Packing firms lose staff at the benches where mixed goods go from totes into boxes. Benches move with the season, so a fixed cell doesn't pay. They need a packing robot on a cart: an arm with a pair of gripping hands that two people roll to a bench, steady and plug in. Nothing may be bolted to the floor. It works one or two shifts indoors, in cardboard dust, with people nearby. It must see both the goods and its own fingertips.

The robot's computer and other 19 inch equipment ride along. The head that carries the hands must come off at a standard tool face, so that other tools can be fitted.

It is a middle-priced industrial machine: cost matters, but not before safety. The maker is a machine builder with welding, sheet metal, machining, printing and assembly. Its suppliers cast, forge, mould, extrude, press, cut gears, finish surfaces and make electronics.

| Target | Value |
|---|---|
| Volume | 150 a year |
| Load in each hand | 1.5 kg; 4 kg for a moment |
| Width of goods gripped | up to 80 mm |
| Reach, benches 0.7 to 1.0 m high | 1.2 m beyond the cart's front and either side |
| Cart with all that is fixed to it | within 1.2 × 1.2 m |
| Height for moving | under 2.2 m |
| Mass | under 250 kg |
| Signal lamp | seen over totes stacked to 1.6 m |
| Supply | 120 V, 15 A outlet; 1.2 kW mean |
| Equipment | six 19 inch units, with a computer of four units, 392 mm deep, 11 kg |
| Tool face | ISO 9409-1-80-6-M8 |
| Emergency stop | on the cart; IEC 60204-1 category 1 |
| Power failure | nothing drops on people |

**Design reasoning**

**1. What reach and load ask for**

The cart's widest point, its stop button, lies 537 mm to the right of the pedestal, so the hands must work 1.74 m out. Three load cases follow: both arms stretched out with 1.5 kg in each hand; 4 kg in each hand for a moment; and an emergency stop within 0.5 s. I add a 50 N drag on loose cabling and a 20 N knock on the lamp.

**2. One large arm carries two small ones**

- Two arms on a lifting column are simpler. But even with their shoulders at the cart's front edge, 800 mm arms end 400 mm short.
- Two long arms on the pedestal reach far enough, but need twelve large joints, and their elbows sweep the neighbours' space.
- A six-axis arm that carries a torso with two seven-axis arms needs six large joints. Its links are 700 and 536 mm. Stretched out, it reaches 700 + 536 + 120 to the flange + 139 to the shoulders + 800 = 2,295 mm.

The stereo camera sits on the torso, so eyes and hands move together when the cart flexes. A camera above each gripper watches the fingertips.

**3. Staying upright without floor bolts**

The frame has two 76.2 mm square beams joined by three cross tubes. Levelling casters lower pads until the wheels are off the floor. With the weight on the pedestal's axis, 195 kg × 9.81 × 0.40 m gives 765 Nm before it tips. Rack and deck lie behind, which helps forward and hurts backward. I estimate 1,030 Nm forward, 800 sideways and 680 backward, to be tilt-tested. The controller holds reach and braking to two thirds of these.

About 14 kg of ballast at the front edge would bring the rear to 800 Nm. The brief needs no reach there, so I leave it out.

**4. A pedestal on a thin frame**

The pedestal is a 152.4 × 6.35 mm tube on a 10 mm deck, right over two cross tubes 114 mm apart. Static strength is ample, stiffness is not. At 528 Nm each tube sees 4.6 kN; 4,600 N × 762 mm / (8 × 12,000 mm³) = 37 MPa, against a yield of 235. With welded ends it bends about 0.2 mm, which tilts the pedestal 4 mrad and moves the fingertips some 9 mm. The deck's own bending comes on top and has to be worked out. The cameras travel with the hands, but whether they make up for it stays open; if not, the tubes must be deeper.

**5. Large joints in three sizes**

Each joint stacks a crossed roller bearing, a strain-wave gear, a frameless motor on a hollow shaft, a brake, encoders and a drive board. Sizes 40, 32 and 25 share one layout.

| Axis | Needs, Nm | Gives, mean limit / peak | Brake through the gear |
|---|---|---|---|
| J1 | no weight on a level cart | 586 / 802 | 960 |
| J2 | 528 (estimate) | 586 / 802 | 8 × 120 = 960 |
| J3 | 240 (estimate) | 281 / 459 | 4 × 120 = 480 |
| J4 to J6 | 96 | 140 / 204 | 2 × 100 = 200 |

The wrist figure is (6 kg × 0.16 + 10 kg × 0.56 + 3 kg × 1.06 m) × 9.81, for torso, arms and load, with estimated masses. With 4 kg a hand it becomes 148 Nm, within the peak. J2 then needs 528 + 5 × 9.81 × 2.30 = 641 Nm and J3 240 + 5 × 9.81 × 1.60 = 318 Nm, also within their peaks.

The upper arm is a 140 × 6 mm aluminium tube. At 528 Nm its 490 mm length turns 0.66 mrad, or 1.3 mm at the fingertips. A 70 mm tube with the same wall would give about 12 mm.

**6. Small arms from bought actuators**

Needs are worked in each axis's worst pose, with the load at the middle of the tips and estimated masses for the arm itself.

| Axis | Needs at 1.5 / 4 kg, Nm | Gives, rated / peak |
|---|---|---|
| A1, A2 shoulder | 25 / 44 | 35 / 75 or more |
| A3 upper-arm roll | 11 / 23 | 15.5 / 32 |
| A4 elbow | 11 / 23 | 17.5 / 37.5 |
| A5 forearm roll | 6 / 14 | 17.5 / 37.5 |
| A6 wrist yaw | 6 / 14 | 15.5 / 32 |
| A7 wrist pitch | 5 / 11 | 7.5 / 17.5 |

These actuators have no brakes and no seals. Brakes would add weight 1.5 m and more out from J2. Instead, the loss of power puts a resistor across their supply, so the arms sink against their own motors.

**7. Gripping without crushing**

One pinion between two racks moves both jaws equally on a 12 mm rail. 0.9 Nm on a 9 mm pitch radius is 100 N, or 50 N a jaw; the peak is 75 N. Lifting 4 kg at that peak needs friction of 39 / (2 × 75) = 0.26, so the tips are silicone. The jaws open 90 mm.

Without a brake the jaws would slacken whenever their supply goes, also after an emergency stop, and could drop 4 kg from each hand. The gripper's drive has one gear stage where its 50:1 twins have two, so a spring-applied brake takes the other's place. It holds 0.3 Nm on the motor's shaft, which is 0.3 × 7 = 2.1 Nm at the pinion, against the peak of 1.35 Nm. The controller sets it as soon as the jaws have gripped, before the arm lifts, so a power failure finds them locked. A button on the drive's side opens it while pressed, to free caught fingers. Both brakes together weigh about 0.16 kg. That adds some 3 Nm at J2, 2 Nm at J3 and 1 Nm at the wrist, within each gear's limit.

**8. Two ways for the cables**

The large arm's 48 V cores and signal cable pass through its hollow joints. In the wrist the cable bush leaves 10.5 mm, of which they take about 8. The torso's 7.5 mm feed and its data lead therefore run outside in a 20 mm conduit. It is fast only at its ends and slides through three eyes.

The lamp stands on the first joint's housing and turns with it. On the cart, its mast would stand in the arm's swing.

**9. Making 150 a year**

- Foot, elbow and joint housings: sand cast A356, machined at the seats. Patterns pay at this number, die-casting tools don't. The cap bosses on the thinner-walled housings are thick for their walls and need chills.
- Joint flanges, gear cases and carriers: turned, then drilled on the mill; shafts are turned and ground. Pilots centre them, and pins clock the flanges and gear cases.
- Small-arm brackets: milled 6061. The upper bar and elbow bracket have 4 mm root radii.
- Frame: sawn tube and laser-cut plate, welded. Rack: folded sheet.
- Covers, fingers and mast bracket: printed. Conduit clamps: nylon powder.
- Finger tips: silicone moulded over aluminium blades.
- Bought: casters, actuators, motors, gears, bearings, brakes, encoders, drive boards, cameras, controller, supplies, rail and stop station.

**10. Assembly and service**

1. Weld and coat the frame; fit casters, deck, rack, boxes and pedestal.
2. Bolt on the foot, stack J1 and J2 on it and add the upper arm tube. Mesh the gear splines in plain view, then push the motor home while turning its rotor.
3. Build wrist, forearm and J3 on the bench; lower them onto the upper arm tube. Fit the conduit clamps and the mast.
4. Build the small arms from the shoulder out, join them to the torso and bolt it to the tool face.
5. Connect the cables, close the shells, fit the head, and sweep each axis slowly.

Boards, brake, motor and gear come out through each joint's cap.

**11. Check against the brief**

The model that follows doesn't yet have the changes asked for under people nearby, dust and moving; it can't be released without them.

- Hand loads: 4 kg is within the peak torque of every gear and small actuator by calculation; the large motors' own peaks are to be confirmed. At 1.5 kg J3's gear has a seventh in hand, but J2 isn't shown: stretched out it needs 531 of 586 Nm, and at a usual gear efficiency of 70 to 80% its motor's 6.2 × 120 = 744 Nm leave 521 to 595. J3's motor leaves 252 to 288 for the 242 needed. 5 kg more at the wrist than estimated would use up J2's margin. The masses have to be summed from the parts, and J2 may need a stronger motor. Both torques are to be measured, and so is the friction that holds 4 kg.
- Goods to 80 mm: met, 90 mm.
- Reach: met in length, 2.30 m from an axis 0.74 m up. The moment at 1.74 m is about 528 × 1.74 / 2.30 = 399 Nm, under the 533 Nm allowed sideways. With 4 kg in each hand it is about 485 Nm, a thin margin, so the tilt test has to confirm that limit, or the cart needs ballast. Speed must fall as reach grows. Backward reach is restricted.
- Plan size: met, about 1,066 × 1,017 mm of 1,200 × 1,200 over rack, turned casters and stop button.
- Height: met, 1,932 mm of 2,200 with the arm folded.
- Mass: estimated at 195 kg of 250; to be weighed.
- Lamp: met, its lens starts at 1,850 mm, above totes of 1,600.
- Supply: the outlet fits; the 1.2 kW mean depends on planned moves, to be tested.
- Equipment: met, six units; the computer stands out 24 mm behind the rack.
- Tool face: met, six M8 on 80 mm round a 50 mm recess.
- Stop: category 1 by design; stopping times to be tested. Stretched out at 120°/s, torso, arms and load alone add 60 kg m² × 4.2 rad/s² = 250 Nm to J2's 528, over the 687 Nm allowed forward, so speed limits have to be worked out.
- Power failure: met by calculation for the goods, as the grippers' brakes hold 2.1 Nm against the 1.35 Nm of the hardest grip. Whether the locked tips still hold 4 kg is to be tested, and so is the life of brakes that close at every grip. The large arm's brakes hold, tightest at the wrist with 200 Nm against 149. The small arms sink, and how gently is to be worked out and tested; if it can hurt, they need brakes.
- People nearby: missed. Nothing stops the arms by itself when someone steps within their 2.3 m. The cart must get safety laser scanners that do, and a safety controller that keeps the arms within the space of their bench, so that neighbours can work on, and monitors the small arms' standstill under power, as a cut supply would let them sink at each pause. It has to be worked out where the scanners see past rack, boxes and bench, and how the controller gets joint positions it can trust: the large joints' boards have only a safe torque off, the small actuators not even that. The fields have to be worked out from the tested stopping times and checked at each bench, where totes may hide people; packing will pause when people come close.
- Dust: the large joints are sealed; the small actuators are not, so their life is to be tested. The vented computer, supplies and boxes need dust filters.
- Moving: no floor bolts; the push on 50 mm wheels has to be worked out, and handles aren't in the model yet.
- Sight: cameras watch goods and tips; what held goods hide is to be tested.
- Two shifts: not shown; the life of gears, bearings and welds has to be calculated.
- Volume: the processes suit 150 a year.
- Cost: not costed; due before release.

design.py (build123d, millimetres) builds the pieces and their assembly, and ends with product, the parts list, where each made piece names the folder of its shop programs. Its other words: bodies: what moves as one, the first standing still; joins: how the copies of a body hold; joints: a tree, each at 0 in the pose drawn; stops: copies that meet at the end of a range; couples: gears, screws, belts and cables; cables: drawn only; order: each copy with the way it comes from, and how far; show: about six seconds of the product at work; yearly: how many are made in a year; spec: the ratings, loads, sizes and flows of such a product; drives: what moves each axis; tools: tool points with their payload. Part 1 of 5:

FILE: design.py
"""Ultra packing robot: a cart, a six-axis arm, and a torso with a stereo head and two seven-axis arms."""
import math
from functools import cache, partial

from build123d import *


# ---------------------------------------------------------------- sizes: cart
BEAM, BEAM_WALL, BEAM_R = 76.2, 6.35, 12.7
BEAM_REAR, BEAM_FRONT, BEAM_Y, BEAM_CAP = -472, 452, 419, 3
CROSS, CROSS_WALL, CROSS_R, CROSS_X = (76.2, 38.1), 6.35, 12.7, (57, -57, -425)
CASTER_H, CASTER_X, CASTER_TRAIL, WHEEL_D, CASTER_STEM = 82, (417, -437), 36, 50, 20
CASTER_HEADINGS = (-62, -52, 35, 35)
DECK_T, DECK_REAR, DECK_FRONT, DECK_Y = 10, -475, 100, 440
DECK_SCREW_X, CROSS_SCREW_Y = (-440, -190, 60), 130
COVER_T, COVER_REAR, COVER_EDGE = 3, -80, 100  # a thin plate on the deck, to the left of the pedestal
BEAM_Z = CASTER_H + BEAM / 2
DECK_Z = CASTER_H + BEAM + DECK_T
PEDESTAL_D, PEDESTAL_WALL, PEDESTAL_H = 152.4, 6.35, 353
SOLE_D, SOLE_T, SOLE_PCD, WASHER = 194, 10, 174, (16, 8.4, 1.6)
SOLE_DOWELS, DOWEL, DOWEL_OUT, DOWEL_SEAT, DOWEL_HOLE = ((0, -58), (0, 58)), (8, 18), 8, 7.97, 8.02  # they carry the first joint's torque
SEAT_D, SEAT_T, KEY_HOLE = 242, 12, 11
STOP_X, STOP_SIZE, STOP_DEPTH, STOP_HOLES = -240, 64, 42, ((-23, 19), (23, -19))
KEYPAD, KEYPAD_Z, KEY_D, KEY_PITCH = (42, 22, 1), 22, 10, 28

# Rack: EIA-310, 19 inch, six units
UNIT, PANEL_W, RAIL_PITCH, UNITS, UNIT_HOLES = 44.45, 482.6, 465.1, 6, (6.35, 22.225, 38.1)
RACK_W, RACK_D, RACK_EDGE, RACK_AT = 500, 370, 27, (-335, 249)
RACK_H = UNITS * UNIT + 2 * RACK_EDGE
TRAY_T, TRAY_LIP, TRAY_R, TRAY_VENTS, TRAY_VENT_PITCH = 1.5, 25, 1.5, (11, 8), 40
TRAY_SCREWS = ((-80, -120), (-80, 120), (200, -120), (200, 120))
POST_T, POST_R, POST_RAIL, POST_SIDE, POST_SCREW_Z, POST_SCREW_IN = 2, 2, 24, 45, 14, 22
CLINCH_HOLE = 6.4  # for M5 self-clinching nuts
DECK_EARTH, TRAY_EARTH, LUG_T, LUG_END = (-390, -70), -60, 1, (20, 0, 2.5)  # earth screws on masked, bare metal
CONTROLLER, CONTROLLER_AT = (92, 220, 186), (-164, -254)
PLUG_H, SAFETY_PLUG_AT, MAINS_PLUG_AT = 80, (-24, 4), (34, 292)
MAINS_BOX, MAINS_BOX_AT = (100, 200, 238), (-295, -116)
CONTROLLER_HATCH, CONTROLLER_HATCH_AT, MAINS_FAN_D, MAINS_FAN_AT = (44, 30, 6), (-16, -84), 60, (-10, 188)
# A bent bracket on the mains box holds the conduit's fitting: its corner as (y, z) on the box, its legs and width, and the holes along them
BRACKET_AT, BRACKET, BRACKET_T, BRACKET_FITTING, BRACKET_SCREWS = (6, 214), (50, 34, 44), 2, 28, ((24, -12), (24, 12))
TIE_CORD = 2.5  # the nylon ties round each hank of spare cable are drawn round, with the wiring

# ---------------------------------------------------------------- sizes: large arm
FOOT_D, FOOT_H, FOOT_RIM, FOOT_CONE, FOOT_PCD, FOOT_SCALLOP, FOOT_BORE = 236, 100, 16, 86, 210, 50, 150
FOOT_GLANDS, FOOT_GLAND_SEAT = ((-108, 32), (-98, 60)), 24  # x and z of the seats for the power and the signal cable
FOOT_EARTH_ANGLE, FOOT_EARTH_Z = -110, 9
ZERO_MARK = (3, 1, 4)  # cutter, depth, length: the notches on both sides of a joint's seam line up at its zero
FOOT_DOWELS = ((FOOT_PCD / 2, 0), (-FOOT_PCD / 2, 0))
UPPER_ARM, FOREARM, WRIST_OFFSET, WRIST_DROP, FLANGE_REACH = 700, 536, 166, 138, 120
LEAN = 21.8
UPPER_TUBE, FORE_TUBE = (140, 6), (116, 5)
SPIGOT, BOND_LINE, TUBE_SCREWS, TUBE_SCREW_AT = 28, 0.2, 8, 13  # bonded and screwed spigots
TUBE_STOCK, TUBE_SEAT = 1, 30  # each end is bored true, so much a side and so deep
ELBOW_BEND, ELBOW_RISE, ELBOW_REACH = 80, 104, 93
UPPER_BAND, FORE_BAND = (166, 33), (146, 40)  # widest diameter, length
CLAMP_T, CLAMP_W, CONDUIT_D, CONDUIT_OFF, EYE_ANGLE, TRIM_T, FORE_RING_W = 6, 26, 20, 19, -45, 3, 14
FITTING_HOLE = 25.5  # for the M25 fitting at each end of the conduit
SEAM, CAP_DEPTH, CAP_RING_T, CAP_RING_W, LID_T, CAP_LIP = 0.5, 4, 3, 11, 2, 2
CAP_BOSS_R, CAP_BOSS_H = 5, 16  # the cast bosses for the cap's screws
GASKET_T, SHIM = 1.5, (5.5, 3.2, 1)  # the lid seats on four spacers and squeezes the foam by a third
MAST_D, MAST_WALL, MAST_RADIUS, MAST_AZIMUTH, MAST_LENGTH = 25, 2, 119, 228, 1030
MAST_BLOCK, MAST_COLLAR = (44, 46, 165), 10


class Joint:
    """One size of joint core."""

    def __init__(self, **sizes):
        self.__dict__.update(sizes)
        self.z_bearing = self.flange_t + 1
        self.z_carrier = self.z_bearing + self.bearing_w
        self.z_web = self.z_carrier + self.lip_t
        self.z_web_top = self.z_web + self.web_t
        self.z_cup = self.z_carrier + 1
        self.z_clamp = self.z_cup + self.boss_t
        self.z_bulkhead = self.z_cup + self.cup_len
        self.z_spline = self.z_bulkhead - self.spline_w
        self.z_wave = self.z_spline + 2
        self.z_stator = self.z_bulkhead + self.bulkhead_t
        self.z_shield = self.z_stator + self.stator_len + 3
        self.z_rear = self.z_shield - 2 - SPRING_GAP
        self.z_brake = self.z_shield + self.ball[2]
        self.z_motor_ring = self.z_brake + self.brake_t + 0.5
        self.z_shaft_end = self.z_motor_ring + RING_T
        self.z_heads = self.z_shaft_end + 0.5
        self.z_output_ring = self.z_heads + BOARD_T + 0.5
        self.z_tube_end = self.z_output_ring + RING_HUB_H
        self.z_drive = self.z_heads + BOARD_T + SPACER
        self.z_socket = self.z_tube_end + 10
        self.journal, self.ball_seat = self.ball[0] + 0.01, self.ball[1] + 0.02  # k5 and G7
        self.tube_journal, self.tube_ball_seat = self.tube[0] - 0.01, self.tube_ball[1] - 0.01  # g6 and M7
        self.motor_ring_seat, self.ring_seat, self.ring_hub = self.ball[0] - 1.05, self.tube[0] - 1, self.tube[0] + 7
        self.brake_pcd = self.brake_od - 8
        self.cap_pcd = self.od - 2 * CAP_LIP - CAP_RING_W


RING_T, RING_HUB_H, RING_SCREW_Z, BOARD_T, SPACER, POST_STUD = 2, 6.5, 4.2, 1.6, 4, 6
OUT_SCREWS, CUP_SCREWS, SPLINE_SCREWS, CASE_SCREWS, KEEPERS, TIE_SCREWS, POSTS, CAP_SCREWS = 8, 8, 16, 12, 3, 4, 3, 4
CLOSE, CASE_SPIGOT, CLAMP_NOSE, SPLINE_PILOT, SPRING_GAP, PAD_T = 0.02, 2, 3, 4, 1.5, 1.5  # CLOSE: the play of every pilot between gear and output bearing
PIN_HEAD_UNDER = 0.05  # pin: the case dowel's diameter, its length, and the length of its diamond head, which is so much under the shank
# Flexspline and circular spline have the pilots and bolt circles of the CSG-2A component sets. torque: the motor's, the gear's limit on average, its peak
LARGE = Joint(size=40, ratio=120, od=190, bore=176, pilot=60, face_t=20, flange_t=10, seal=(135, 159, 6.5), hub=80, race=124, recess=134, bearing_od=170, bearing_w=24,
              out_pcd=102, out=(10, 40), cup_od=104, cup_len=53, boss_d=64, boss_t=6, clamp_t=5, cup_pcd=50, cup=(10, 25), neck=32,
              tube=(20, 16), tube_seal=(20, 26, 4), tube_ball=(20, 27, 4), spline_od=135, spline_w=25, spline_pcd=120, spline=(6, 35), tie=(4, 90),
              skirt_od=144, case_pcd=157, case=(6, 35), keeper=(4, 10), pin=(6, 20, 6.5), lip_t=8, web_t=12, bulkhead_t=18,
              stator_od=115, stator_id=76, stator_len=54, rear_od=132, post_pcd=123.5, ball=(35, 55, 10), shaft_bore=22, brake_od=96, brake_t=16, brake_screw=20, shield_screw=16,
              lead_r=52.5, phase=(3.9, 5), torque=(6.2, 586, 802), holds=8, speed=120, amps=40, grams=dict(bearing=2900, gear=1700, stator=2100, rotor=800, brake=750, drive=260))
MEDIUM = Joint(size=32, ratio=120, od=146, bore=134, pilot=44, face_t=16, flange_t=8, seal=(105, 125, 5.5), hub=62, race=100, recess=108, bearing_od=132, bearing_w=18,
               out_pcd=80, out=(8, 30), cup_od=84, cup_len=40, boss_d=52, boss_t=5, clamp_t=4, cup_pcd=40, cup=(8, 20), neck=26,
               tube=(15, 12), tube_seal=(15, 21, 3), tube_ball=(15, 21, 4), spline_od=110, spline_w=20, spline_pcd=100, spline=(5, 30), tie=(3, 70),
               skirt_od=116, case_pcd=124, case=(4, 25), keeper=(2.5, 8), pin=(4, 14, 5.5), lip_t=6, web_t=10, bulkhead_t=17,
               stator_od=85, stator_id=54, stator_len=38, rear_od=100, post_pcd=92.5, ball=(25, 37, 7), shaft_bore=17, brake_od=68, brake_t=12, brake_screw=16, shield_screw=12,
               lead_r=38, phase=(3.2, 4.2), torque=(3.0, 281, 459), holds=4, speed=120, amps=25, grams=dict(bearing=1350, gear=890, stator=850, rotor=300, brake=300, drive=145))
SMALL = Joint(size=25, ratio=100, od=116, bore=106, pilot=36, face_t=13, flange_t=6, seal=(80, 100, 5.5), hub=50, race=79, recess=86, bearing_od=104, bearing_w=13,
              out_pcd=64, out=(5, 25), cup_od=64, cup_len=30, boss_d=40, boss_t=4, clamp_t=3, cup_pcd=30, cup=(6, 16), neck=20,
              tube=(15, 12), tube_seal=(15, 21, 3), tube_ball=(15, 21, 4), spline_od=85, spline_w=14, spline_pcd=75, spline=(4, 20), tie=(3, 50),
              skirt_od=90, case_pcd=97, case=(3, 20), keeper=(2.5, 6), pin=(4, 14, 5.5), lip_t=4, web_t=8, bulkhead_t=11,
              stator_od=69, stator_id=42, stator_len=24, rear_od=83, post_pcd=76, ball=(25, 37, 7), shaft_bore=17, brake_od=58, brake_t=9, brake_screw=12, shield_screw=12,
              lead_r=31, phase=(2.2, 3.2), torque=(1.8, 140, 204), holds=2, speed=180, amps=15, grams=dict(bearing=620, gear=420, stator=380, rotor=130, brake=150, drive=80))
BUS_CORES, BUS_SIGNAL, BUS_BEND = (3.9, 3.2), 4.5, 14  # cores of 6 and 4 mm2, the signal cable, and the radius in which the loom leaves a cable tube


class Housing:
    """A T-shaped joint housing: its branch runs along x, at branch_z, to a face for the next output (mate, with its zero mark at the angle zero) or a spigot for a tube."""

    def __init__(self, joint, length, branch_z, reach, branch_d, root_d, blend, mate=None, zero=None, tube=None):
        self.joint, self.length, self.branch_z, self.reach = joint, length, branch_z, reach
        self.branch_d, self.root_d, self.blend, self.mate, self.zero, self.tube = branch_d, root_d, blend, mate, zero, tube
        self.branch = Plane((0, 0, branch_z), x_dir=(0, 0, 1), z_dir=(1, 0, 0))


BASE_HOUSING = Housing(LARGE, 232, 115, 113, 190, 180, 16, mate=LARGE, zero=180)
SHOULDER_HOUSING = Housing(LARGE, 230, 115, 122, 166, 180, 22, tube=UPPER_TUBE)
ELBOW_HOUSING = Housing(MEDIUM, 177, 100, 88, 140, 138, 5, tube=UPPER_TUBE)
FOREARM_HOUSING = Housing(SMALL, 144, 74, 68, 116, 108, 9, tube=FORE_TUBE)
WRIST_HOUSING = Housing(SMALL, 136, 70, 68, 116, 108, 9, mate=SMALL, zero=-90)
DRUM_ZERO, FOOT_ZERO, ELBOW_ZERO = 180, -90, 0
TOOL_D, TOOL_PCD, TOOL_RECESS, TOOL_DOWEL = 100, 80, 50, 8  # ISO 9409-1-80-6-M8
TOOL_SPIGOT = TOOL_RECESS - 0.15  # milled on the chest plate
TOOL_LENGTH = FLANGE_REACH - WRIST_HOUSING.branch_z

# ---------------------------------------------------------------- sizes: torso (origin on the tool flange, x forward)
TORSO_Y, TORSO_TOP, TORSO_BOTTOM, TORSO_REAR = 97, 50, -225, -12
TORSO_CORNER, TORSO_BULGE, TORSO_NOSE, CHEST_Z, SHELL_T = 58, 70, 104, -45, 3
FRAME_Z, FRAME_T, CHEST_T, CHEST_Y, BACK_T = 42, 5, 10, 92, 4
CHEST_SCREW_Y, BACK_SCREWS = (-82, -54, 54, 82), [(y, z) for y in (-70, 70) for z in (-24, 24)]
SHELL_SCREWS = [(y, z) for y in (-87, 87) for z in (-65, -212)]
SPLAY, SPLAY_X, SHOULDER_OUT, COVER_END, COVER_TIP_D = 45, -128, 378, 265, 96
COVER_PLAY = 0.3  # the printed cover clears the frame, but for a pad at each of its screws
SHOULDER_PLATE_T, SHOULDER_SCREW_X, COVER_SCREW_AT, ARM_CABLE_AT, DECK_CABLE_AT = 10, 12, (22, 215), (-16, 232), (32, 68)
PCB, PCB_AT, PCB_HOLES, PCB_POST = (110, 80), (22, -102), (100, 70), 8
HUB, HUB_AT, GLAND_AT, HEAD_CABLE_AT = (96, 44, 22), (18, -184), (-58, -133), (-62, -78)
NECK_X, NECK_D, NECK_H, NECK_AXIS_Z, NECK_SCREWS = 50, 87, 41, 114, ((50, -33), (50, 33), (22, -20), (22, 20))
NECK_SERVO, NECK_SERVO_TOP, NECK_SERVO_SCREWS, HORN_PCD = (33, 44, 72), 12, [(y, z) for y in (-8, 8) for z in (-55, -44)], 16
HEAD, HEAD_RISE, HEAD_TILT, HEAD_BRACKET_T, HEAD_BRACKET_W, HEAD_SCREW_Y = (58, 175, 32), 55, 30, 2, 26, 12


# ---------------------------------------------------------------- sizes: small arms
class Actuator:
    """A bought planetary actuator: rear face at z = 0, output face at z = length. Its bolt circles are"""

    def __init__(self, d, length, output_d, pilot, out, rear, front, sockets, torque, speed, ratio, grams):
        self.d, self.length, self.output_d, self.pilot = d, length, output_d, pilot
        self.out, self.rear, self.front = out, rear, front  # count, bolt circle, thread
        self.sockets, self.torque, self.speed, self.ratio, self.grams = sockets, torque, speed, ratio, grams  # sockets: angle, height


PITCH_DRIVE = Actuator(76, 78, 48, 20, (6, 36, 4), (4, 60, 5), None, ((0, 22), (90, 35), (-90, 35)), (36, 77), 140, 36, 860)
SPREAD_DRIVE = Actuator(70, 58, 42, 12, (6, 28, 4), (4, 54, 4), None, ((50, 14), (-50, 14), (0, 40)), (35, 75), 140, 50, 610)
LIMB_DRIVE = Actuator(57, 58, 36, 12, (6, 27, 3), (4, 38, 4), (4, 49, 3), ((0, 12), (90, 12), (-90, 40)), (17.5, 37.5), 280, 50, 390)
GRIP_DRIVE = Actuator(57, 58, 36, 12, (6, 27, 3), (4, 38, 4), (4, 49, 3), ((0, 12), (90, 12)), (0.9, 1.35), 720, 7, 420)  # 50 N at each jaw, 75 N at most
GRIP_HOLDS, GRIP_RELEASE = 2.1, (10, 4.5)  # its brake, in Nm at the output, and the button that opens it, which stands out no further than the hand's body
WRIST_DRIVE = Actuator(48, 36, 34, 10, (4, 24, 3), (4, 36, 3), None, ((0, 10), (0, 22)), (7.5, 17.5), 280, 32, 210)
REAR_PILOT, PILOT_H, TAP_DEPTH, COLLAR_AF, COLLAR_SPAN = 16, 2, 9, 84, (13, 44)
DRIVE_PIN = (3, 3.5)  # a hardened pin on each output's bolt circle clocks the link and shares the torque
SERVO_X, SERVO_Y, SERVO_LEN, SERVO_OUT, SERVO_PILOT = (-16, 32), 18, 74, (4, 28, 4), 10  # box servo: output face at z = 0, case below
SERVO_NOSE, SERVO_OUTPUT_D = (44, 10), 36  # the nose holds a crossed roller bearing 25x41x8
SERVO_TORQUE, SERVO_SPEED, SERVO_RATIO, SERVO_PANELS = (15.5, 32), 270, 130, (-24, -54)
SERVO_SIDE, SERVO_END = [(x, z) for x in (-9, 25) for z in (-26, -58)], ((-9, -11), (25, 11))
ARM_UPPER, ARM_FORE, ARM_WRIST, CORNER_R = 304, 164, 59, 6.5
HOLDER_R, HOLDER_BASE, HOLDER_T, HOLDER_EAR, EAR_T = 43, 47, 8, 28, 6
YOKE_HALF, YOKE_DROP, YOKE_T, YOKE_ARM_T, IDLER_X, IDLER_SCREW_Y = 16, 58, 8, 7, 35, 9
IDLER = (12, 21, 5)  # ball bearing 6801
IDLER_JOURNAL, IDLER_SEAT = 12.01, 20.99  # m5 and M7
BAR_X, BAR_Y, WAIST_X, ELBOW_Y, ELBOW_R, ELBOW_BASE, GUARD_AF = (-16, 12), 10, 3, 28, 29, 50, 68
BAR_T, KNEE_T, ELBOW_T, ROOT_R = 10, 12, 8, 4  # the walls that carry the whole arm's bending, and the radius at their roots
WRIST_HUB_D, WRIST_BACK, WRIST_FLOOR, WRIST_CAP_H, CHEEK_T, CHEEK_R = 42, 34, 42, 18, 5, 24
HAND_BASE, HAND_R, HAND_FACE, HAND_BAR, HAND_HALF, HAND_BODY = 35, 29, 113, (20, 36), 84, 31
RAIL_Z, RAIL, RAIL_SUNK, BLOCK, BLOCK_HOLES = 28, (8, 160, 12), 4.5, (13, 34.7, 27), (15, 20)  # MGN12 rail and MGN12C carriages
RAIL_SCREWS = [25 * (k - 2.5) for k in range(6)]
MODULE, PINION_TEETH, TOOTH_W, BACKLASH = 1, 18, 8, 0.1
RACK_SPAN, RACK_GAPS, RACK_DEPTH, RACK_SCREW_PITCH = (-12.5, 71), (-3, 15), 6, 14
JAW_PLATE_T, JAW_PLATE_W, JAW_PLATE_Z, FINGER_SCREW_Z = 5, 24, (-16, 43), (3, 18)
FINGER_SLEEVE, STRIP_W, STRIP_T = (6, 4.3, 7.5), 8, 2  # each finger's screws pull on steel: a strip and two sleeves
TIP_TOE_IN = 0.4  # the tips meet at their ends first
JAW, JAW_OPEN, FINGER_T, FINGER_Z, FINGER_LEN, TIP_LEN, TIP_H, TIP_T = 42, 45, 30, (-31, 40), 97, 50, 27, 19
BLADE_T, BLADE_W, BLADE_TAIL, BLADE_NOSE, BLADE_SKIN, BLADE_SCREWS = 3, 22, 18, 32, 1.5, ((-10, -5.5), (-10, 5.5))
HOOD_X, HOOD_TILT, HOOD, HOOD_SCREW_Y = 98, 24, (24, 42, 57), 26
# The pose of each arm: pitch back, spread, roll, elbow, forearm roll, wrist yaw, wrist pitch
ARM_POSE = {"right": (22, -18, 22, 104, 0, -22, -7), "left": (30, -9, 30, 108, -9, 10, -6)}
ARM_RANGE = ((-150, 150), (-25, 150), (-120, 120), (-15, 140), (-150, 150), (-80, 80), (-80, 80))

# ---------------------------------------------------------------- threads and shaping helpers
PITCH = {2.5: 0.45, 3: 0.5, 4: 0.7, 5: 0.8, 6: 1, 8: 1.25, 10: 1.5, 12: 1.75, 16: 1.5, 25: 1.5}
CORE = {2.5: 2.05, 3: 2.5, 4: 3.3, 5: 4.2, 6: 5, 8: 6.8, 10: 8.5, 12: 10.2, 16: 14.5, 25: 23.5}
CLEAR = {2.5: 2.9, 3: 3.4, 4: 4.5, 5: 5.5, 6: 6.6, 8: 9, 10: 11, 12: 13.5}
HEAD_D = {2.5: 4.5, 3: 5.5, 4: 7, 5: 8.5, 6: 10, 8: 13, 10: 16}
KEY = {2.5: 2, 3: 2.5, 4: 3, 5: 4, 6: 5, 8: 6, 10: 8}
SUNK_HEAD = {3: 6.72, 4: 8.96, 5: 11.2, 6: 13.44, 8: 17.92}
SLIP, PRESS = 0.04, 0.03  # on the diameter, off or onto the shaft
CUT, KEEP = Mode.SUBTRACT, Mode.INTERSECT
X, Y, Z = Vector(1, 0, 0), Vector(0, 1, 0), Vector(0, 0, 1)
MIDDLE = [(0, 0)]


def polar(r, angle):
    return r * math.cos(math.radians(angle)), r * math.sin(math.radians(angle))


def circle_of(count, pcd, start=None):
    """Evenly spaced spots; without a start they straddle the axes."""
    return [polar(pcd / 2, (180 / count if start is None else start) + 360 * k / count) for k in range(count)]


def corners(w, h):
    return [(x * w / 2, y * h / 2) for x in (-1, 1) for y in (-1, 1)]


def facing(way, at):
    """The plane at that x, y or z which looks along way; spots on it are (y, z), (x, z) or (x, y)."""
    axis = "xyz".index(way[1])
    normal = (X, Y, Z)[axis] * (1 if way[0] == "+" else -1)
    plane = Plane((X, Y, Z)[axis] * at, x_dir=Y if axis == 0 else X, z_dir=normal)
    plane.hand = round(plane.y_dir.dot(Y if axis == 2 else Z))
    return plane


def places(plane, spots):
    return [plane.location * Pos(u, v * getattr(plane, "hand", 1)) for u, v in spots]


def outline(*points):
    """A closed outline; a third number rounds that corner."""
    with BuildSketch() as sketch:
        Polygon(*[p[:2] for p in points], align=None)
        for radius in {p[2] for p in points if len(p) > 2}:
            fillet([sketch.vertices().sort_by_distance((*p[:2], 0))[0] for p in points if p[2:] == (radius,)], radius)
    return sketch.sketch


def oblong(u0, u1, v0, v1, radius=None):
    return outline(*[(u, v, radius) if radius else (u, v) for u, v in ((u0, v0), (u1, v0), (u1, v1), (u0, v1))])


def lug(radius, toward, half=None, at=(0, 0)):
    """A round eye with a strap, half wide to each side, that runs to the point toward."""
    run = Vector(toward) - Vector(at)
    with BuildSketch() as sketch:
        with Locations(Location(at, math.degrees(math.atan2(run.Y, run.X)))):
            Circle(radius)
            Rectangle(run.length, 2 * (half or radius), align=(Align.MIN, Align.CENTER))
    return sketch.sketch


def octagon(across):
    return outline(*circle_of(8, across / math.cos(math.pi / 8)))


def pad(sketch, axis, start, end, mode=Mode.ADD):
    """Extrudes a sketch drawn in (y, z), (x, z) or (x, y) along that axis."""
    plane, way = {"x": (Plane.YZ, X), "y": (Plane.XZ, Y), "z": (Plane.XY, Z)}[axis]
    extrude((plane * sketch).moved(Pos(way * min(start, end))), amount=abs(end - start), dir=way, mode=mode)


def slab(x, y, z, mode=Mode.ADD):
    with Locations((min(x), min(y), min(z))):
        Box(*(max(v) - min(v) for v in (x, y, z)), align=Align.MIN, mode=mode)


def spin(*points, plane=Plane.XY, mode=Mode.ADD):
    """Revolves a half section of (diameter, height) points about the plane's normal; a third number chamfers that corner."""
    half, path = [Vector(p[0] / 2, p[1]) for p in points], []
    for k, (p, here) in enumerate(zip(points, half)):
        near = (half[k - 1], half[(k + 1) % len(half)])
        path += [here + (n - here).normalized() * p[2] for n in near] if len(p) > 2 else [here]
    revolve(plane * (Plane.XZ * outline(*[(p.X, p.Y) for p in path])), Axis(plane.origin, plane.z_dir), mode=mode)


def sleeve(outer, inner, start, end, plane=Plane.XY, mode=Mode.ADD):
    spin((inner, start), (outer, start), (outer, end), (inner, end), plane=plane, mode=mode)


def posts(plane, spots, d, height):
    with Locations(*places(plane, spots)):
        Cylinder(d / 2, height, align=(Align.CENTER, Align.CENTER, Align.MIN))


def holes(plane, spots, d, depth):
    with Locations(*places(plane, spots)):
        Cylinder(d / 2, depth, align=(Align.CENTER, Align.CENTER, Align.MAX), mode=CUT)


def blind_taps(plane, spots, m, depth):
    holes(plane, spots, m, depth)
    holes(plane, spots, CORE[m], depth + 3 * PITCH[m])


def counterbores(plane, spots, m, depth, sunk):
    holes(plane, spots, CLEAR[m], depth)
    holes(plane, spots, HEAD_D[m] + 1, sunk)


def countersinks(plane, spots, m, depth):
    holes(plane, spots, CLEAR[m], depth)
    with Locations(*places(plane, spots)):
        Cone(CLEAR[m] / 2, SUNK_HEAD[m] / 2, (SUNK_HEAD[m] - CLEAR[m]) / 2, align=(Align.CENTER, Align.CENTER, Align.MAX), mode=CUT)


def tap_all(patterns):
    for plane, spots, m, depth in patterns:
        holes(plane, spots, m, depth)


def threads_of(patterns):
    return [{"male": False, "d": m, "pitch": PITCH[m], "from": xyz(p), "to": xyz(p, (0, 0, -depth))}
            for plane, spots, m, depth in patterns for p in places(plane, spots)]


def xyz(frame, point=(0, 0, 0)):
    return [round(v, 4) for v in (frame * Pos(*point)).position]


def aim(frame, way):
    return [round(v, 6) for v in ((frame * Pos(*way)).position - frame.position).normalized()]


def radial(count, d, z, frame=Location()):
    """Planes that look outward from a cylinder about the frame's z."""
    return [Plane(frame * Rot(0, 0, 360 * (k + 0.5) / count) * Pos(d / 2, 0, z) * Rot(0, 90, 0)) for k in range(count)]


# ---------------------------------------------------------------- cart
def box_tube(wide, high, wall, radius):
    with BuildSketch() as section:
        RectangleRounded(wide, high, radius)
        RectangleRounded(wide - 2 * wall, high - 2 * wall, radius - wall, mode=CUT)
    return section.sketch


def make_side_beam():
    with BuildPart() as beam:
        pad(box_tube(BEAM, BEAM, BEAM_WALL, BEAM_R), "x", BEAM_REAR, BEAM_FRONT)
        holes(facing("-z", -BEAM / 2), [(x, 0) for x in CASTER_X], CLEAR[12], BEAM_WALL)
        holes(facing("+z", BEAM / 2), [(x, 0) for x in DECK_SCREW_X], 6, BEAM_WALL)
        holes(facing("-y", -BEAM / 2), [(STOP_X + x, z) for x, z in STOP_HOLES], 4, BEAM_WALL)
    return beam.part


def make_beam_cap():
    with BuildPart() as cap:
        with BuildSketch():
            RectangleRounded(BEAM, BEAM, BEAM_R)
        extrude(amount=BEAM_CAP)
    return cap.part


CROSS_HALF = BEAM_Y - BEAM / 2


def make_cross_tube():
    with BuildPart() as tube:
        pad(box_tube(*CROSS, CROSS_WALL, CROSS_R), "y", -CROSS_HALF, CROSS_HALF)
        holes(facing("+z", CROSS[1] / 2), [(0, -CROSS_SCREW_Y), (0, CROSS_SCREW_Y)], 6, CROSS_WALL)
    return tube.part


def box_feet(size, at=(0, 0)):
    return [(at[0] + x, at[1] + y) for x, y in corners(size[0] - 30, size[1] + 16)]


DECK_SCREWS = [(x, -BEAM_Y) for x in DECK_SCREW_X] + [(DECK_SCREW_X[2], BEAM_Y)] + [(x, s * CROSS_SCREW_Y) for x in CROSS_X[:2] for s in (-1, 1)]
DECK_SUNK_SCREWS = [(x, BEAM_Y) for x in DECK_SCREW_X[:2]]  # under the rack
COVER_SCREWS = [(x, y) for x, y in DECK_SCREWS if x > COVER_REAR and y > COVER_EDGE]
RACK_SCREWS = [(RACK_AT[0] + x, RACK_AT[1] + y) for x, y in TRAY_SCREWS]


def make_deck():
    top = facing("+z", DECK_T)
    with BuildPart() as deck:
        pad(oblong(DECK_REAR, DECK_FRONT, -DECK_Y, DECK_Y, 4), "z", 0, DECK_T)
        holes(top, DECK_SCREWS, CLEAR[6], DECK_T)
        countersinks(top, DECK_SUNK_SCREWS, 6, DECK_T)
        holes(top, circle_of(4, SOLE_PCD, 0), 8, DECK_T)
        holes(top, RACK_SCREWS + box_feet(CONTROLLER, CONTROLLER_AT) + box_feet(MAINS_BOX, MAINS_BOX_AT) + [DECK_EARTH], 5, DECK_T)
        holes(top, SOLE_DOWELS, DOWEL_SEAT, DECK_T)
    return deck.part


def make_deck_cover():
    with BuildPart() as cover:
        pad(oblong(COVER_REAR, DECK_FRONT, COVER_EDGE, DECK_Y, 4), "z", 0, COVER_T)
        holes(facing("+z", COVER_T), COVER_SCREWS, CLEAR[6], COVER_T)
    return cover.part


def make_pedestal_sole():
    with BuildPart() as sole:
        sleeve(SOLE_D, 80, 0, SOLE_T)
        holes(facing("+z", SOLE_T), SOLE_DOWELS, DOWEL_HOLE, SOLE_T)
        holes(facing("+z", SOLE_T), circle_of(4, SOLE_PCD, 0), CLEAR[8], SOLE_T)
    return sole.part


def make_pedestal_tube():
    with BuildPart() as tube:
        sleeve(PEDESTAL_D, PEDESTAL_D - 2 * PEDESTAL_WALL, 0, PEDESTAL_H - SOLE_T - SEAT_T)
    return tube.part


def make_pedestal_seat():
    top = facing("+z", SEAT_T)
    with BuildPart() as seat:
        sleeve(SEAT_D, 100, 0, SEAT_T)
        holes(top, circle_of(6, FOOT_PCD), 10, SEAT_T)
        holes(top, FOOT_DOWELS, DOWEL_SEAT, SEAT_T)
        holes(top, circle_of(4, SOLE_PCD, 0), KEY_HOLE, SEAT_T)  # a long key reaches the sole's screws through these
    return seat.part


def bent_angle(leg_u, leg_v, t, r):
    """A sheet bent square, its outer corner at the origin and its legs along -u and +v."""
    return outline((0, 0, r + t), (0, leg_v), (-t, leg_v), (-t, t, r), (-leg_u, t), (-leg_u, 0))


TRAY_FLAT = (RACK_W / 2 - TRAY_T - TRAY_R, RACK_D / 2 - TRAY_T - TRAY_R)
TRAY_VENT_SPOTS = [((i - (TRAY_VENTS[0] - 1) / 2) * TRAY_VENT_PITCH, (k - (TRAY_VENTS[1] - 1) / 2) * TRAY_VENT_PITCH) for i in range(TRAY_VENTS[0]) for k in range(TRAY_VENTS[1])]
POST_X, POST_Y = RACK_W / 2 - TRAY_T, RACK_D / 2 - TRAY_T
TRAY_CORNER = 3  # relief between two flanges


def make_rack_tray():
    """Floor and lid of the rack: a perforated sheet with four flanges."""
    w, d, bend = *TRAY_FLAT, TRAY_T + TRAY_R
    with BuildPart() as tray:
        with BuildSketch():
            Rectangle(2 * w, 2 * (d - TRAY_CORNER))
            Rectangle(2 * (w - TRAY_CORNER), 2 * d)
            with Locations(*TRAY_VENT_SPOTS, *TRAY_SCREWS):
                Circle(CLEAR[5] / 2, mode=CUT)
        extrude(amount=TRAY_T)
        flange = bent_angle(bend + 1, TRAY_LIP, TRAY_T, TRAY_R)
        for turn, out, half in ((0, RACK_W / 2, d), (90, RACK_D / 2, w), (180, RACK_W / 2, d), (270, RACK_D / 2, w)):
            extrude(Rot(0, 0, turn) * Pos(out, 0, 0) * (Plane.XZ * flange), amount=half - TRAY_CORNER, both=True)
        for s, way in ((1, "+"), (-1, "-")):
            holes(facing(way + "x", s * RACK_W / 2), [(k * (POST_Y - POST_SCREW_IN), POST_SCREW_Z) for k in (-1, 1)], CLEAR[5], TRAY_T)
            holes(facing(way + "y", s * RACK_D / 2), [(k * RAIL_PITCH / 2, POST_SCREW_Z) for k in (-1, 1)], CLEAR[5], TRAY_T)
        holes(facing("-y", -RACK_D / 2), [(TRAY_EARTH, POST_SCREW_Z)], CLINCH_HOLE, TRAY_T)
    return tray.part


POST_HALF = RACK_H / 2 - TRAY_T - TRAY_R
POST_ENDS = [s * (RACK_H / 2 - POST_SCREW_Z) for s in (-1, 1)]
RAIL_HOLES = [(u - UNITS / 2) * UNIT + h for u in range(UNITS) for h in UNIT_HOLES]
POST_WINDOW, POST_WINDOW_IN = 9.5, 30


def make_rack_post():
    """Its corner lies at the origin; the rail runs along -x, the side along +y."""
    with BuildPart() as post:
        pad(bent_angle(POST_RAIL, POST_SIDE, POST_T, POST_R), "z", -POST_HALF, POST_HALF)
        holes(facing("-y", 0), [(RAIL_PITCH / 2 - POST_X, z) for z in RAIL_HOLES + POST_ENDS], CLINCH_HOLE, POST_T)
        holes(facing("+x", 0), [(POST_SCREW_IN, z) for z in POST_ENDS], CLINCH_HOLE, POST_T)
        with BuildSketch(Plane.YZ):
            with Locations(*[(POST_WINDOW_IN, z) for z in RAIL_HOLES]):
                Rectangle(POST_WINDOW, POST_WINDOW)
        extrude(amount=-POST_T, mode=CUT)
    return post.part


def ear_holes(units):
    return [(s * RAIL_PITCH / 2, z) for s in (-1, 1) for z in (UNIT_HOLES[0], units * UNIT - UNIT_HOLES[0])]


def make_rack_unit(units, depth):
    """A cased 19 inch unit: its ears bear on y = 0 and its case runs toward -y."""
    top = units * UNIT - 0.4
    with BuildPart() as unit:
        slab((-215, 215), (-depth, 0), (0.4, top))
        slab((-PANEL_W / 2, PANEL_W / 2), (0, 3), (0.4, top))
        holes(facing("+y", 3), ear_holes(units), CLEAR[5], 3)
        with BuildSketch(Plane.XZ.offset(depth)):
            if units == 1:  # a row of sockets
                with Locations((60, top / 2)), GridLocations(30, 1, 8, 1):
                    Rectangle(16, 14)
            else:  # card slots, vents, socket panel and two fans
                with Locations((125, 62)), GridLocations(20.3, 1, 7, 1):
                    Rectangle(13, 100)
                with Locations((125, 146)), GridLocations(10, 10, 14, 4):
                    Rectangle(6, 6)
                with Locations((-35, 35)):
                    Rectangle(158, 44)
                with Locations((-35, 118), (-165, 118)):
                    Circle(42)
        extrude(amount=-3, mode=CUT)
        if units > 1:
            for x in (-205, 205):  # handles
                pad(outline((3, 38), (42, 38, 12), (42, 140, 12), (3, 140), (3, 132), (34, 132, 4), (34, 46, 4), (3, 46)), "x", x - 5, x + 5)
    return unit.part


def make_cased_box(size, sockets):
    """A bought case on two foot strips, with vents in its end and round connectors on top."""
    w, d, h = size
    with BuildPart() as box:
        pad(oblong(-w / 2, w / 2, -d / 2, d / 2, 4), "z", 0, h)
        slab((-w / 2 + 4, w / 2 - 4), (-d / 2 - 16, d / 2 + 16), (0, 2))
        holes(facing("+z", 2), box_feet(size), CLEAR[5], 2)
        with BuildSketch(Plane.XZ.offset(d / 2)):
            with Locations((0, h * 0.38)), GridLocations(w / 2, 1, 2, 1), GridLocations(1, 7, 1, 9):
                Rectangle(w / 4, 3.5)
        extrude(amount=-2, mode=CUT)
        posts(facing("+z", h), sockets, 20, 10)
    return box.part


def make_controller():
    wide, deep, high = CONTROLLER_HATCH
    with BuildPart() as box:
        add(make_cased_box(CONTROLLER, CONTROLLER_SOCKETS.values()))
        pad(Pos(*CONTROLLER_HATCH_AT) * oblong(-wide / 2, wide / 2, -deep / 2, deep / 2, 4), "z", CONTROLLER[2], CONTROLLER[2] + high)  # the fuses' cover
    return box.part


MAINS_TAPS = [(facing("+x", MAINS_BOX[0] / 2), [(BRACKET_AT[0] - y, BRACKET_AT[1] + z) for y, z in BRACKET_SCREWS], 5, 8)]


def make_mains_box():
    fan = Plane(places(facing("-y", -MAINS_BOX[1] / 2), [MAINS_FAN_AT])[0])
    with BuildPart() as box:
        add(make_cased_box(MAINS_BOX, MAINS_SOCKETS.values()))
        for d in range(MAINS_FAN_D, 20, -12):  # the rings of the fan's grille
            sleeve(d, d - 8, -3, 0, plane=fan, mode=CUT)
        tap_all(MAINS_TAPS)
    return box.part


def make_conduit_bracket():
    """Its corner lies at the origin; the leg along +y is screwed to the mains box"""
    long, short, wide = BRACKET
    with BuildPart() as bracket:
        pad(bent_angle(long, short, BRACKET_T, BRACKET_T), "z", -wide / 2, wide / 2)
        holes(facing("-y", 0), [(-BRACKET_FITTING, 0)], FITTING_HOLE, BRACKET_T)
        holes(facing("+x", 0), BRACKET_SCREWS, CLEAR[5], BRACKET_T)
    return bracket.part


def make_arm_plug():
    with BuildPart() as plug:
        spin((0, 0), (28, 0), (28, 18), (24, 18), (24, 46), (28, 46), (28, 70), (18, PLUG_H), (0, PLUG_H))
    return plug.part


def make_safety_plug():
    with BuildPart() as plug:
        pad(oblong(-9, 9, -26, 26, 2), "z", 0, 24)
    return plug.part


def make_mains_plug():
    """NEMA 5-15P, lying on its side; the cord enters at the origin."""
    with BuildPart() as plug:
        pad(outline((0, -7), (18, -13, 5), (42, -13, 2), (42, 13, 2), (18, 13, 5), (0, 7)), "z", -10, 10)
        for y in (-6.35, 6.35):
            slab((42, 58), (y - 0.75, y + 0.75), (0, 6.35))
        posts(facing("+x", 42), [(0, -6.5)], 4.8, 19)
    return plug.part


KEYPADS = [Plane(Rot(0, 0, turn) * Pos(STOP_SIZE / 2 - KEYPAD[2], 0, KEYPAD_Z) * Rot(0, 90, 90)) for turn in (0, 90)]


def keypad_plan():
    return oblong(-KEYPAD[0] / 2, KEYPAD[0] / 2, -KEYPAD[1] / 2, KEYPAD[1] / 2, 8)


def make_stop_box():
    """Its back lies on z = 0."""
    with BuildPart() as box:
        pad(oblong(-STOP_SIZE / 2, STOP_SIZE / 2, -STOP_SIZE / 2, STOP_SIZE / 2, 10), "z", 0, STOP_DEPTH)
        fillet(box.edges().group_by(Axis.Z)[-1], 4)
        spin((0, STOP_DEPTH), (44, STOP_DEPTH), (34, STOP_DEPTH + 10), (0, STOP_DEPTH + 10))
        holes(facing("+z", STOP_DEPTH + 10), MIDDLE, 22, 20)
        counterbores(facing("+z", STOP_DEPTH), STOP_HOLES, 4, STOP_DEPTH, STOP_DEPTH - 4)
        holes(facing("+z", STOP_DEPTH), [(x, -y) for x, y in STOP_HOLES], 5, 3)  # the lid's own screws
        for plane in KEYPADS:
            extrude(plane * keypad_plan(), amount=KEYPAD[2], dir=plane.z_dir, mode=CUT)
    return box.part


def make_stop_keypad():
    with BuildPart() as keypad:
        pad(keypad_plan(), "z", 0, KEYPAD[2])
        posts(facing("+z", KEYPAD[2]), [(-KEY_PITCH / 2, 0), (KEY_PITCH / 2, 0)], KEY_D, 0.8)
    return keypad.part


def make_stop_selector():
    with BuildPart() as selector:
        pad(oblong(-7, 7, -6, 6, 1), "z", 0, 2)
    return selector.part


def make_stop_button():
    with BuildPart() as button:
        spin((0, -20), (22, -20), (22, 6), (32, 6, 2), (30, 28, 3), (0, 28))
    return button.part


# Levelling caster with an M12 stem: the origin lies under the beam, the wheel trails along +x.
AXLE_Z, PAD_X = WHEEL_D / 2 - CASTER_H, -14


def make_caster_stem():
    with BuildPart() as stem:
        spin((0, CASTER_STEM), (12, CASTER_STEM, 1), (12, 0), (52, 0, 1), (52, -9), (20, -9), (20, -18), (0, -18))
    return stem.part


def make_caster_body():
    with BuildPart() as body:
        spin((20.1, -9), (60, -9, 2), (64, -26), (0, -26), (0, -18.1), (20.1, -18.1))
        pad(lug(30, (PAD_X + 1, 0), at=(PAD_X, 0)), "z", -68, -25)
        pad(outline((0, -25), (40, -25, 8), (54, -62, 10), (36, -74, 10), (0, -66)), "y", -21, 21)
        slab((10, 70), (-13, 13), (-80, -30), CUT)
        slab((-36, 6), (-40, 40), (-44, -31), CUT)
        holes(facing("-z", -68), [(PAD_X, 0)], 46, 24)
        posts(facing("+y", -26), [(CASTER_TRAIL, AXLE_Z)], 10, 52)
        for way, y in (("+y", 21), ("-y", -21)):
            posts(facing(way, y), [(CASTER_TRAIL, AXLE_Z)], 20, 6)
    return body.part


def make_caster_wheel():
    with BuildPart() as wheel:
        spin((10.1, -12.9), (24, -12.9), (24, -12), (WHEEL_D, -12, 3), (WHEEL_D, 12, 3), (24, 12), (24, 12.9), (10.1, 12.9))
    return wheel.part


def make_caster_thumbwheel():
    with BuildPart() as wheel:
        pad(outline(*[polar(19.5 if k % 2 else 17.5, 15 * k) for k in range(24)]), "z", -43, -31)
    return wheel.part


def make_caster_pad():
    with BuildPart() as foot:
        spin((0, -43), (14, -43), (14, -62), (44, -64), (44, -CASTER_H, 2), (0, -CASTER_H))
    return foot.part


# ---------------------------------------------------------------- large arm: castings, tubes and trim
def zero_mark(plane, d, angle):
    cutter, depth, length = ZERO_MARK
    holes(plane, [polar(d / 2 + cutter / 2 - depth, angle)], cutter, length)


def output_dowel(j):
    return [(j.out_pcd / 2, 0)]


def output_seat(plane, j, zero, depth=None):
    """The face that takes a joint's output flange: a pilot bore with a lead-in, a ring of tapped holes, a dowel's hole and the zero mark."""
    spin((0, 0), (j.pilot + 1.6, 0), (j.pilot, -0.8), (j.pilot, -(depth or j.face_t)), (0, -(depth or j.face_t)), plane=plane, mode=CUT)
    if depth:
        blind_taps(plane, circle_of(OUT_SCREWS, j.out_pcd), j.out[0], j.face_t)
    else:
        holes(plane, circle_of(OUT_SCREWS, j.out_pcd), j.out[0], j.face_t + 1)
    holes(plane, output_dowel(j), DOWEL_HOLE, j.face_t + 1)
    zero_mark(plane, j.od, zero)


def tube_seat(tube):
    return tube[0] - 2 * (tube[1] - TUBE_STOCK)


def spigot_sizes(tube):
    outer = tube_seat(tube) - 2 * BOND_LINE
    return outer, round(outer - 16)


def tube_screw(tube):
    return 6 if tube == UPPER_TUBE else 5


def spigot(plane, tube):
    """A spigot for an arm tube, standing on the plane."""
    outer, inner = spigot_sizes(tube)
    spin((inner, 0), (outer, 0), (outer, SPIGOT, 1), (inner, SPIGOT), plane=plane)
    for face in radial(TUBE_SCREWS, outer + 1, TUBE_SCREW_AT, plane.location):
        holes(face, MIDDLE, tube_screw(tube), 10)


FOOT_ROOM = ((0, 0), (FOOT_BORE, 0), (FOOT_BORE - 8, FOOT_H - LARGE.face_t - 6), (FOOT_BORE - 20, FOOT_H - LARGE.face_t), (0, FOOT_H - LARGE.face_t))
FOOT_EARTH = Plane(Rot(0, 0, FOOT_EARTH_ANGLE) * Pos(FOOT_D / 2, 0, FOOT_EARTH_Z) * Rot(0, 90, 0))

def make_foot():
    with BuildPart() as foot:
        spin((0, 0), (FOOT_D, 0, 1), (FOOT_D, FOOT_RIM), (LARGE.od, FOOT_CONE), (LARGE.od, FOOT_H, 0.5), (0, FOOT_H))
        spin(*FOOT_ROOM, mode=CUT)
        output_seat(facing("+z", FOOT_H), LARGE, FOOT_ZERO)
        holes(facing("+z", FOOT_H), circle_of(6, LARGE.od + FOOT_SCALLOP + 1), FOOT_SCALLOP, FOOT_H - FOOT_RIM)
        holes(facing("+z", FOOT_RIM), circle_of(6, FOOT_PCD), CLEAR[10], FOOT_RIM)
        holes(facing("-z", 0), FOOT_DOWELS, DOWEL_HOLE, 10)
        for x, z in FOOT_GLANDS:
            holes(facing("-x", x - 10), [(0, z)], FOOT_GLAND_SEAT, 10)
            holes(facing("-x", x), [(0, z)], 16, 12)
            holes(facing("-x", x), [(0, z)], CORE[16], 40)
        blind_taps(FOOT_EARTH, MIDDLE, 4, 8)
    return foot.part


@cache
def housing_skin(h, stock=0):
    """The outside of a housing: a drum with a blended branch. stock lengthens its three ends for machining."""
    with BuildPart() as skin:
        sleeve(h.joint.od, 0, SEAM - stock, h.length + stock, plane=Plane.XY.rotated((0, 0, 180)))
        spin((0, 0), (h.root_d, 0), (h.branch_d + (h.branch_d - h.root_d) * stock / h.reach, h.reach + stock), (0, h.reach + stock), plane=h.branch)
        fillet([e for e in skin.edges() if e.geom_type not in (GeomType.CIRCLE, GeomType.LINE)], h.blend)
    return skin.part


@cache
def housing_room(h, stock=0):
    """The cored room behind the web, less four bosses for the cap's screws"""
    j, floor = h.joint, h.joint.z_web_top + stock
    with BuildPart() as room:
        if h.mate:
            sleeve(h.root_d - (j.od - j.bore), 0, 0, h.reach - h.mate.face_t, plane=h.branch)
        else:
            inner = spigot_sizes(h.tube)[1]
            spin((0, 0), (h.root_d - 18, 0), (min(h.root_d, h.branch_d) - 18, h.reach - 22), (inner, h.reach - 6), (inner, h.reach + 1), (0, h.reach + 1), plane=h.branch)
        sleeve(j.od + 2, 0, 0, j.z_web_top + 8, mode=CUT)
        sleeve(j.bore, 0, floor, h.length + stock, plane=Plane.XY.rotated((0, 0, 180)))
        for angle in (45, 135, 225, 315):
            pad(lug(CAP_BOSS_R, polar(j.od / 2, angle), at=polar(j.cap_pcd / 2, angle)), "z", h.length - CAP_DEPTH - CAP_BOSS_H, h.length + stock, CUT)
    return room.part


def case_pin(j):
    """One dowel clocks bearing, gear case and housing, between two of their screws; its end in the bearing is a diamond."""
    return circle_of(CASE_SCREWS, j.case_pcd)[:1]


def make_housing(h):
    j, floor = h.joint, h.length - CAP_DEPTH
    with BuildPart() as housing:
        add(housing_skin(h))
        add(housing_room(h), mode=CUT)
        # bearing seat, web and the seat of the screw heads behind it
        spin((0, SEAM), (j.bearing_od + 2, SEAM), (j.bearing_od, SEAM + 1), (j.bearing_od, j.z_web), (j.skirt_od + 0.6, j.z_web), (j.skirt_od + 0.6, j.z_web_top),
             (j.bore + 1, j.z_web_top), (j.bore + 1, j.z_web_top + 5), (0, j.z_web_top + 5), mode=CUT)
        holes(facing("-z", j.z_web), circle_of(CASE_SCREWS, j.case_pcd, 0), CLEAR[j.case[0]], j.web_t)
        holes(facing("-z", j.z_web), case_pin(j), j.pin[0] + CLOSE, j.web_t)
        zero_mark(facing("-z", SEAM), j.od, DRUM_ZERO)
        holes(facing("+z", h.length), MIDDLE, j.od - 2 * CAP_LIP, CAP_DEPTH)
        blind_taps(facing("+z", floor), circle_of(CAP_SCREWS, j.cap_pcd), 3, 8)
        if h.mate:
            output_seat(h.branch.offset(h.reach), h.mate, h.zero)
        else:
            spigot(h.branch.offset(h.reach), h.tube)
    return housing.part


ELBOW_END = Plane((ELBOW_REACH, 0, -ELBOW_RISE), x_dir=(0, 0, 1), z_dir=(1, 0, 0))


def elbow_bend(d, top, end):
    """A round bend from under the third joint's output into the forearm's line."""
    centre = (ELBOW_BEND, 0, ELBOW_BEND - ELBOW_RISE)
    with BuildPart() as bend:
        with BuildSketch(Plane.XY.offset(centre[2])):
            Circle(d / 2)
        revolve(axis=Axis(centre, -Y), revolution_arc=90)
        sleeve(d, 0, centre[2], top)
        sleeve(d, 0, ELBOW_BEND - ELBOW_REACH, end, plane=ELBOW_END)
    return bend.part


def elbow_room():
    inner = spigot_sizes(FORE_TUBE)[1]
    with BuildPart() as room:
        add(elbow_bend(MEDIUM.bore - 2, -MEDIUM.face_t, -10))
        sleeve(inner, 0, -11, 1, plane=ELBOW_END)
    return room.part


def make_elbow():
    with BuildPart() as elbow:
        add(elbow_bend(MEDIUM.od, 0, 0))
        add(elbow_room(), mode=CUT)
        output_seat(Plane.XY, MEDIUM, ELBOW_ZERO)
        spigot(ELBOW_END, FORE_TUBE)
    return elbow.part


UPPER_TUBE_LEN = UPPER_ARM - SHOULDER_HOUSING.reach - ELBOW_HOUSING.reach
FORE_TUBE_LEN = FOREARM - ELBOW_REACH - FOREARM_HOUSING.reach


def tube_screw_faces(tube, z, frame=Location()):
    return radial(TUBE_SCREWS, tube[0] - 0.8, z, frame)


def make_arm_tube(tube, length):
    m, seat, bore = tube_screw(tube), tube_seat(tube), tube[0] - 2 * tube[1]
    with BuildPart() as part:
        spin((seat, 0, 0.5), (tube[0], 0), (tube[0], length), (seat, length, 0.5), (seat, length - TUBE_SEAT), (bore, length - TUBE_SEAT - TUBE_STOCK), (bore, TUBE_SEAT + TUBE_STOCK), (seat, TUBE_SEAT))
        for face in tube_screw_faces(tube, TUBE_SCREW_AT) + tube_screw_faces(tube, length - TUBE_SCREW_AT):
            spin((0, 1), (SUNK_HEAD[m] + 2, 1), (CLEAR[m], (CLEAR[m] - SUNK_HEAD[m]) / 2), (CLEAR[m], -tube[1] - 1), (0, -tube[1] - 1), plane=face, mode=CUT)
    return part.part


def make_band(tube, band):
    """The grey cone that covers a ring of tube screws."""
    with BuildPart() as part:
        spin((tube[0] + 0.4, 0), (band[0], 0), (band[0], 4), (tube[0] + 2 * TRIM_T, band[1]), (tube[0] + 0.4, band[1]))
    return part.part


def make_forearm_ring():
    with BuildPart() as ring:
        spin((FORE_TUBE[0] + 0.4, 0), (FORE_TUBE[0] + 2 * TRIM_T, 0), (FORE_TUBE[0] + 2 * TRIM_T, FORE_RING_W, 1), (FORE_TUBE[0] + 0.4, FORE_RING_W))
    return ring.part


CLAMP_GAP, CLAMP_EAR = 0.5, 8


def clamp_screw_spots(tube):
    return [(s * (tube[0] / 2 + CLAMP_T + 2.5), CLAMP_W / 2) for s in (-1, 1)]


def make_clamp_half(tube, eye):
    """Half of a clamp round an arm tube, on the +x side. The half with the conduit's eye takes the screws' threads."""
    r = tube[0] / 2
    with BuildPart() as half:
        sleeve(tube[0] + 2 * CLAMP_T, 0, 0, CLAMP_W)
        pad(oblong(-CLAMP_EAR, CLAMP_EAR, -r - CLAMP_T - 7, r + CLAMP_T + 7, 2), "z", 0, CLAMP_W)
        if eye:
            flank = [polar(r + CLAMP_T - 1, 38), (r + CLAMP_T + 2, 15, 8), (r + CONDUIT_OFF + 14, 15, 5)]
            pad(Rot(0, 0, EYE_ANGLE) * outline(*[(p[0], -p[1], *p[2:]) for p in flank], *flank[::-1]), "z", 0, CLAMP_W)
            holes(facing("+z", CLAMP_W), [polar(r + CONDUIT_OFF, EYE_ANGLE)], CONDUIT_D + 2, CLAMP_W)
        holes(facing("+z", CLAMP_W), MIDDLE, tube[0], CLAMP_W)
        slab((-2 * r, CLAMP_GAP), (-2 * r, 2 * r), (0, CLAMP_W), CUT)
        holes(facing("+x", CLAMP_EAR), clamp_screw_spots(tube), 2.3 if eye else 3.3, CLAMP_EAR)
    return half.part


MAST_SCREWS = [(MAST_RADIUS - 18, -16), (MAST_RADIUS - 18, -MAST_BLOCK[2] + 24)]


def make_mast_bracket():
    """A slit collar round the top of the first joint, with the mast's socket on +x; two screws draw both shut."""
    r, (deep, wide, high) = LARGE.od / 2, MAST_BLOCK
    with BuildPart() as bracket:
        sleeve(LARGE.od + 6, 0, -MAST_COLLAR, 0)
        pad(oblong(r - 6, r + deep + 2, -wide / 2, wide / 2, 4), "z", -high, 0)
        gusset = [outline((x, -y), (r + deep - 4, -wide / 2 - 3), (r + deep - 4, wide / 2 + 3), (x, y)) for x, y in (polar(r + 2, 38), (r + deep - 14, wide / 2 + 3))]
        pad(gusset[0], "z", -MAST_COLLAR, 0)
        loft([Pos(0, 0, -MAST_COLLAR) * gusset[0], Pos(0, 0, -112) * gusset[1]], ruled=True)
        holes(Plane.XY, MIDDLE, LARGE.od, high)
        holes(Plane.XY, [(MAST_RADIUS, 0)], MAST_D, high - 5)
        holes(Plane.XY, [(MAST_RADIUS, 0)], 14, high)
        slab((0, MAST_RADIUS), (-0.75, 0.75), (-high, 0), CUT)
        holes(facing("-y", -r), MAST_SCREWS, 7, r - 6)
        holes(facing("-y", -6), MAST_SCREWS, 3.3, 6)
        holes(facing("-y", 0), MAST_SCREWS, 2.3, 14)
    return bracket.part


def make_mast():
    with BuildPart() as mast:
        sleeve(MAST_D, MAST_D - 2 * MAST_WALL, 0, MAST_LENGTH)
    return mast.part


def make_lamp_adapter():
    with BuildPart() as adapter:
        spin((MAST_D + 0.2, -8), (31, -8, 1), (31, 30, 2), (24, 30), (24, 54, 1), (18.2, 54), (18.2, 30), (12, 30), (12, 8), (MAST_D + 0.2, 8))
    return adapter.part


def make_lamp_stem():
    with BuildPart() as stem:
        sleeve(18, 14, 0, 47)
    return stem.part


def make_lamp_base():
    with BuildPart() as base:
        spin((0, 12), (14, 12), (14, 0), (39, 0, 1), (49, 58), (0, 58))
    return base.part


def make_lamp_lens():
    with BuildPart() as lens:
        spin((44, 0), (48, 0), (46, 82, 3), (0, 82), (0, 80), (42, 80, 2))
    return lens.part


def make_tool_flange():
    """From the sixth joint's output at z = 0 to the ISO 9409-1-80-6-M8 face"""
    face = facing("-z", -TOOL_LENGTH)
    with BuildPart() as flange:
        spin((0, 0), (SMALL.od, 0, 0.5), (SMALL.od, -14), (TOOL_D, -26), (TOOL_D, -TOOL_LENGTH, 1), (TOOL_RECESS, -TOOL_LENGTH, 0.5), (TOOL_RECESS, -24), (0, -24))
        output_seat(Plane.XY, SMALL, DRUM_ZERO, 24)
        blind_taps(face, circle_of(6, TOOL_PCD, 90), 8, 16)
        holes(face, [polar(TOOL_PCD / 2, 60)], TOOL_DOWEL, 10)
    return flange.part


# ---------------------------------------------------------------- large arm: inside of a joint
def make_output_flange(j):
    rim, seat, shoulder = j.bearing_od - 0.6, j.seal[0], j.z_bearing - j.seal[2]
    with BuildPart() as flange:
        spin((j.neck, -4, 1), (j.pilot - SLIP, -4, 0.5), (j.pilot - SLIP, 0), (rim, 0, 0.3), (rim, shoulder, 0.3), (seat, shoulder), (seat, j.flange_t, 0.5),
             (j.race - 2, j.flange_t), (j.race - 2, j.z_bearing), (j.hub - CLOSE, j.z_bearing), (j.hub - CLOSE, j.z_cup, 0.5), (j.neck, j.z_cup, 0.5))
        holes(facing("+z", j.z_bearing), circle_of(OUT_SCREWS, j.out_pcd), CLEAR[j.out[0]], j.z_bearing)
        holes(facing("+z", j.z_bearing), output_dowel(j), DOWEL_SEAT, j.z_bearing)
        blind_taps(facing("+z", j.z_cup), circle_of(CUP_SCREWS, j.cup_pcd), j.cup[0], j.cup[1] - j.boss_t - j.clamp_t + 2 * PITCH[j.cup[0]])
    return flange.part


def make_output_seal(j):
    """A steel case with a rubber lip, which presses on the hardened face of the bearing's outer ring."""
    seat, outer, width = j.seal
    bore = seat - 0.2  # the case is pressed on the flange, up to its shoulder
    with BuildPart() as seal:
        spin((bore, 0, 0.3), (outer, 0), (outer, width - 1.5), (outer - 2, width - 1.5), (outer - 2, 1), (bore + 8, 1), (bore + 8, 2), (outer - 4, width - 0.6),
             (outer - 5.5, width + 0.3), (bore + 6, 3.2), (bore, 3.2))
    return seal.part


def make_roller_inner(j):
    with BuildPart() as ring:
        spin((j.hub, j.z_bearing, 0.6), (j.race - 0.1, j.z_bearing), (j.race - 0.1, j.z_carrier), (j.hub, j.z_carrier, 0.6))
        counterbores(facing("+z", j.z_carrier), circle_of(OUT_SCREWS, j.out_pcd), j.out[0], j.bearing_w, j.out[0] + 0.5)
    return ring.part
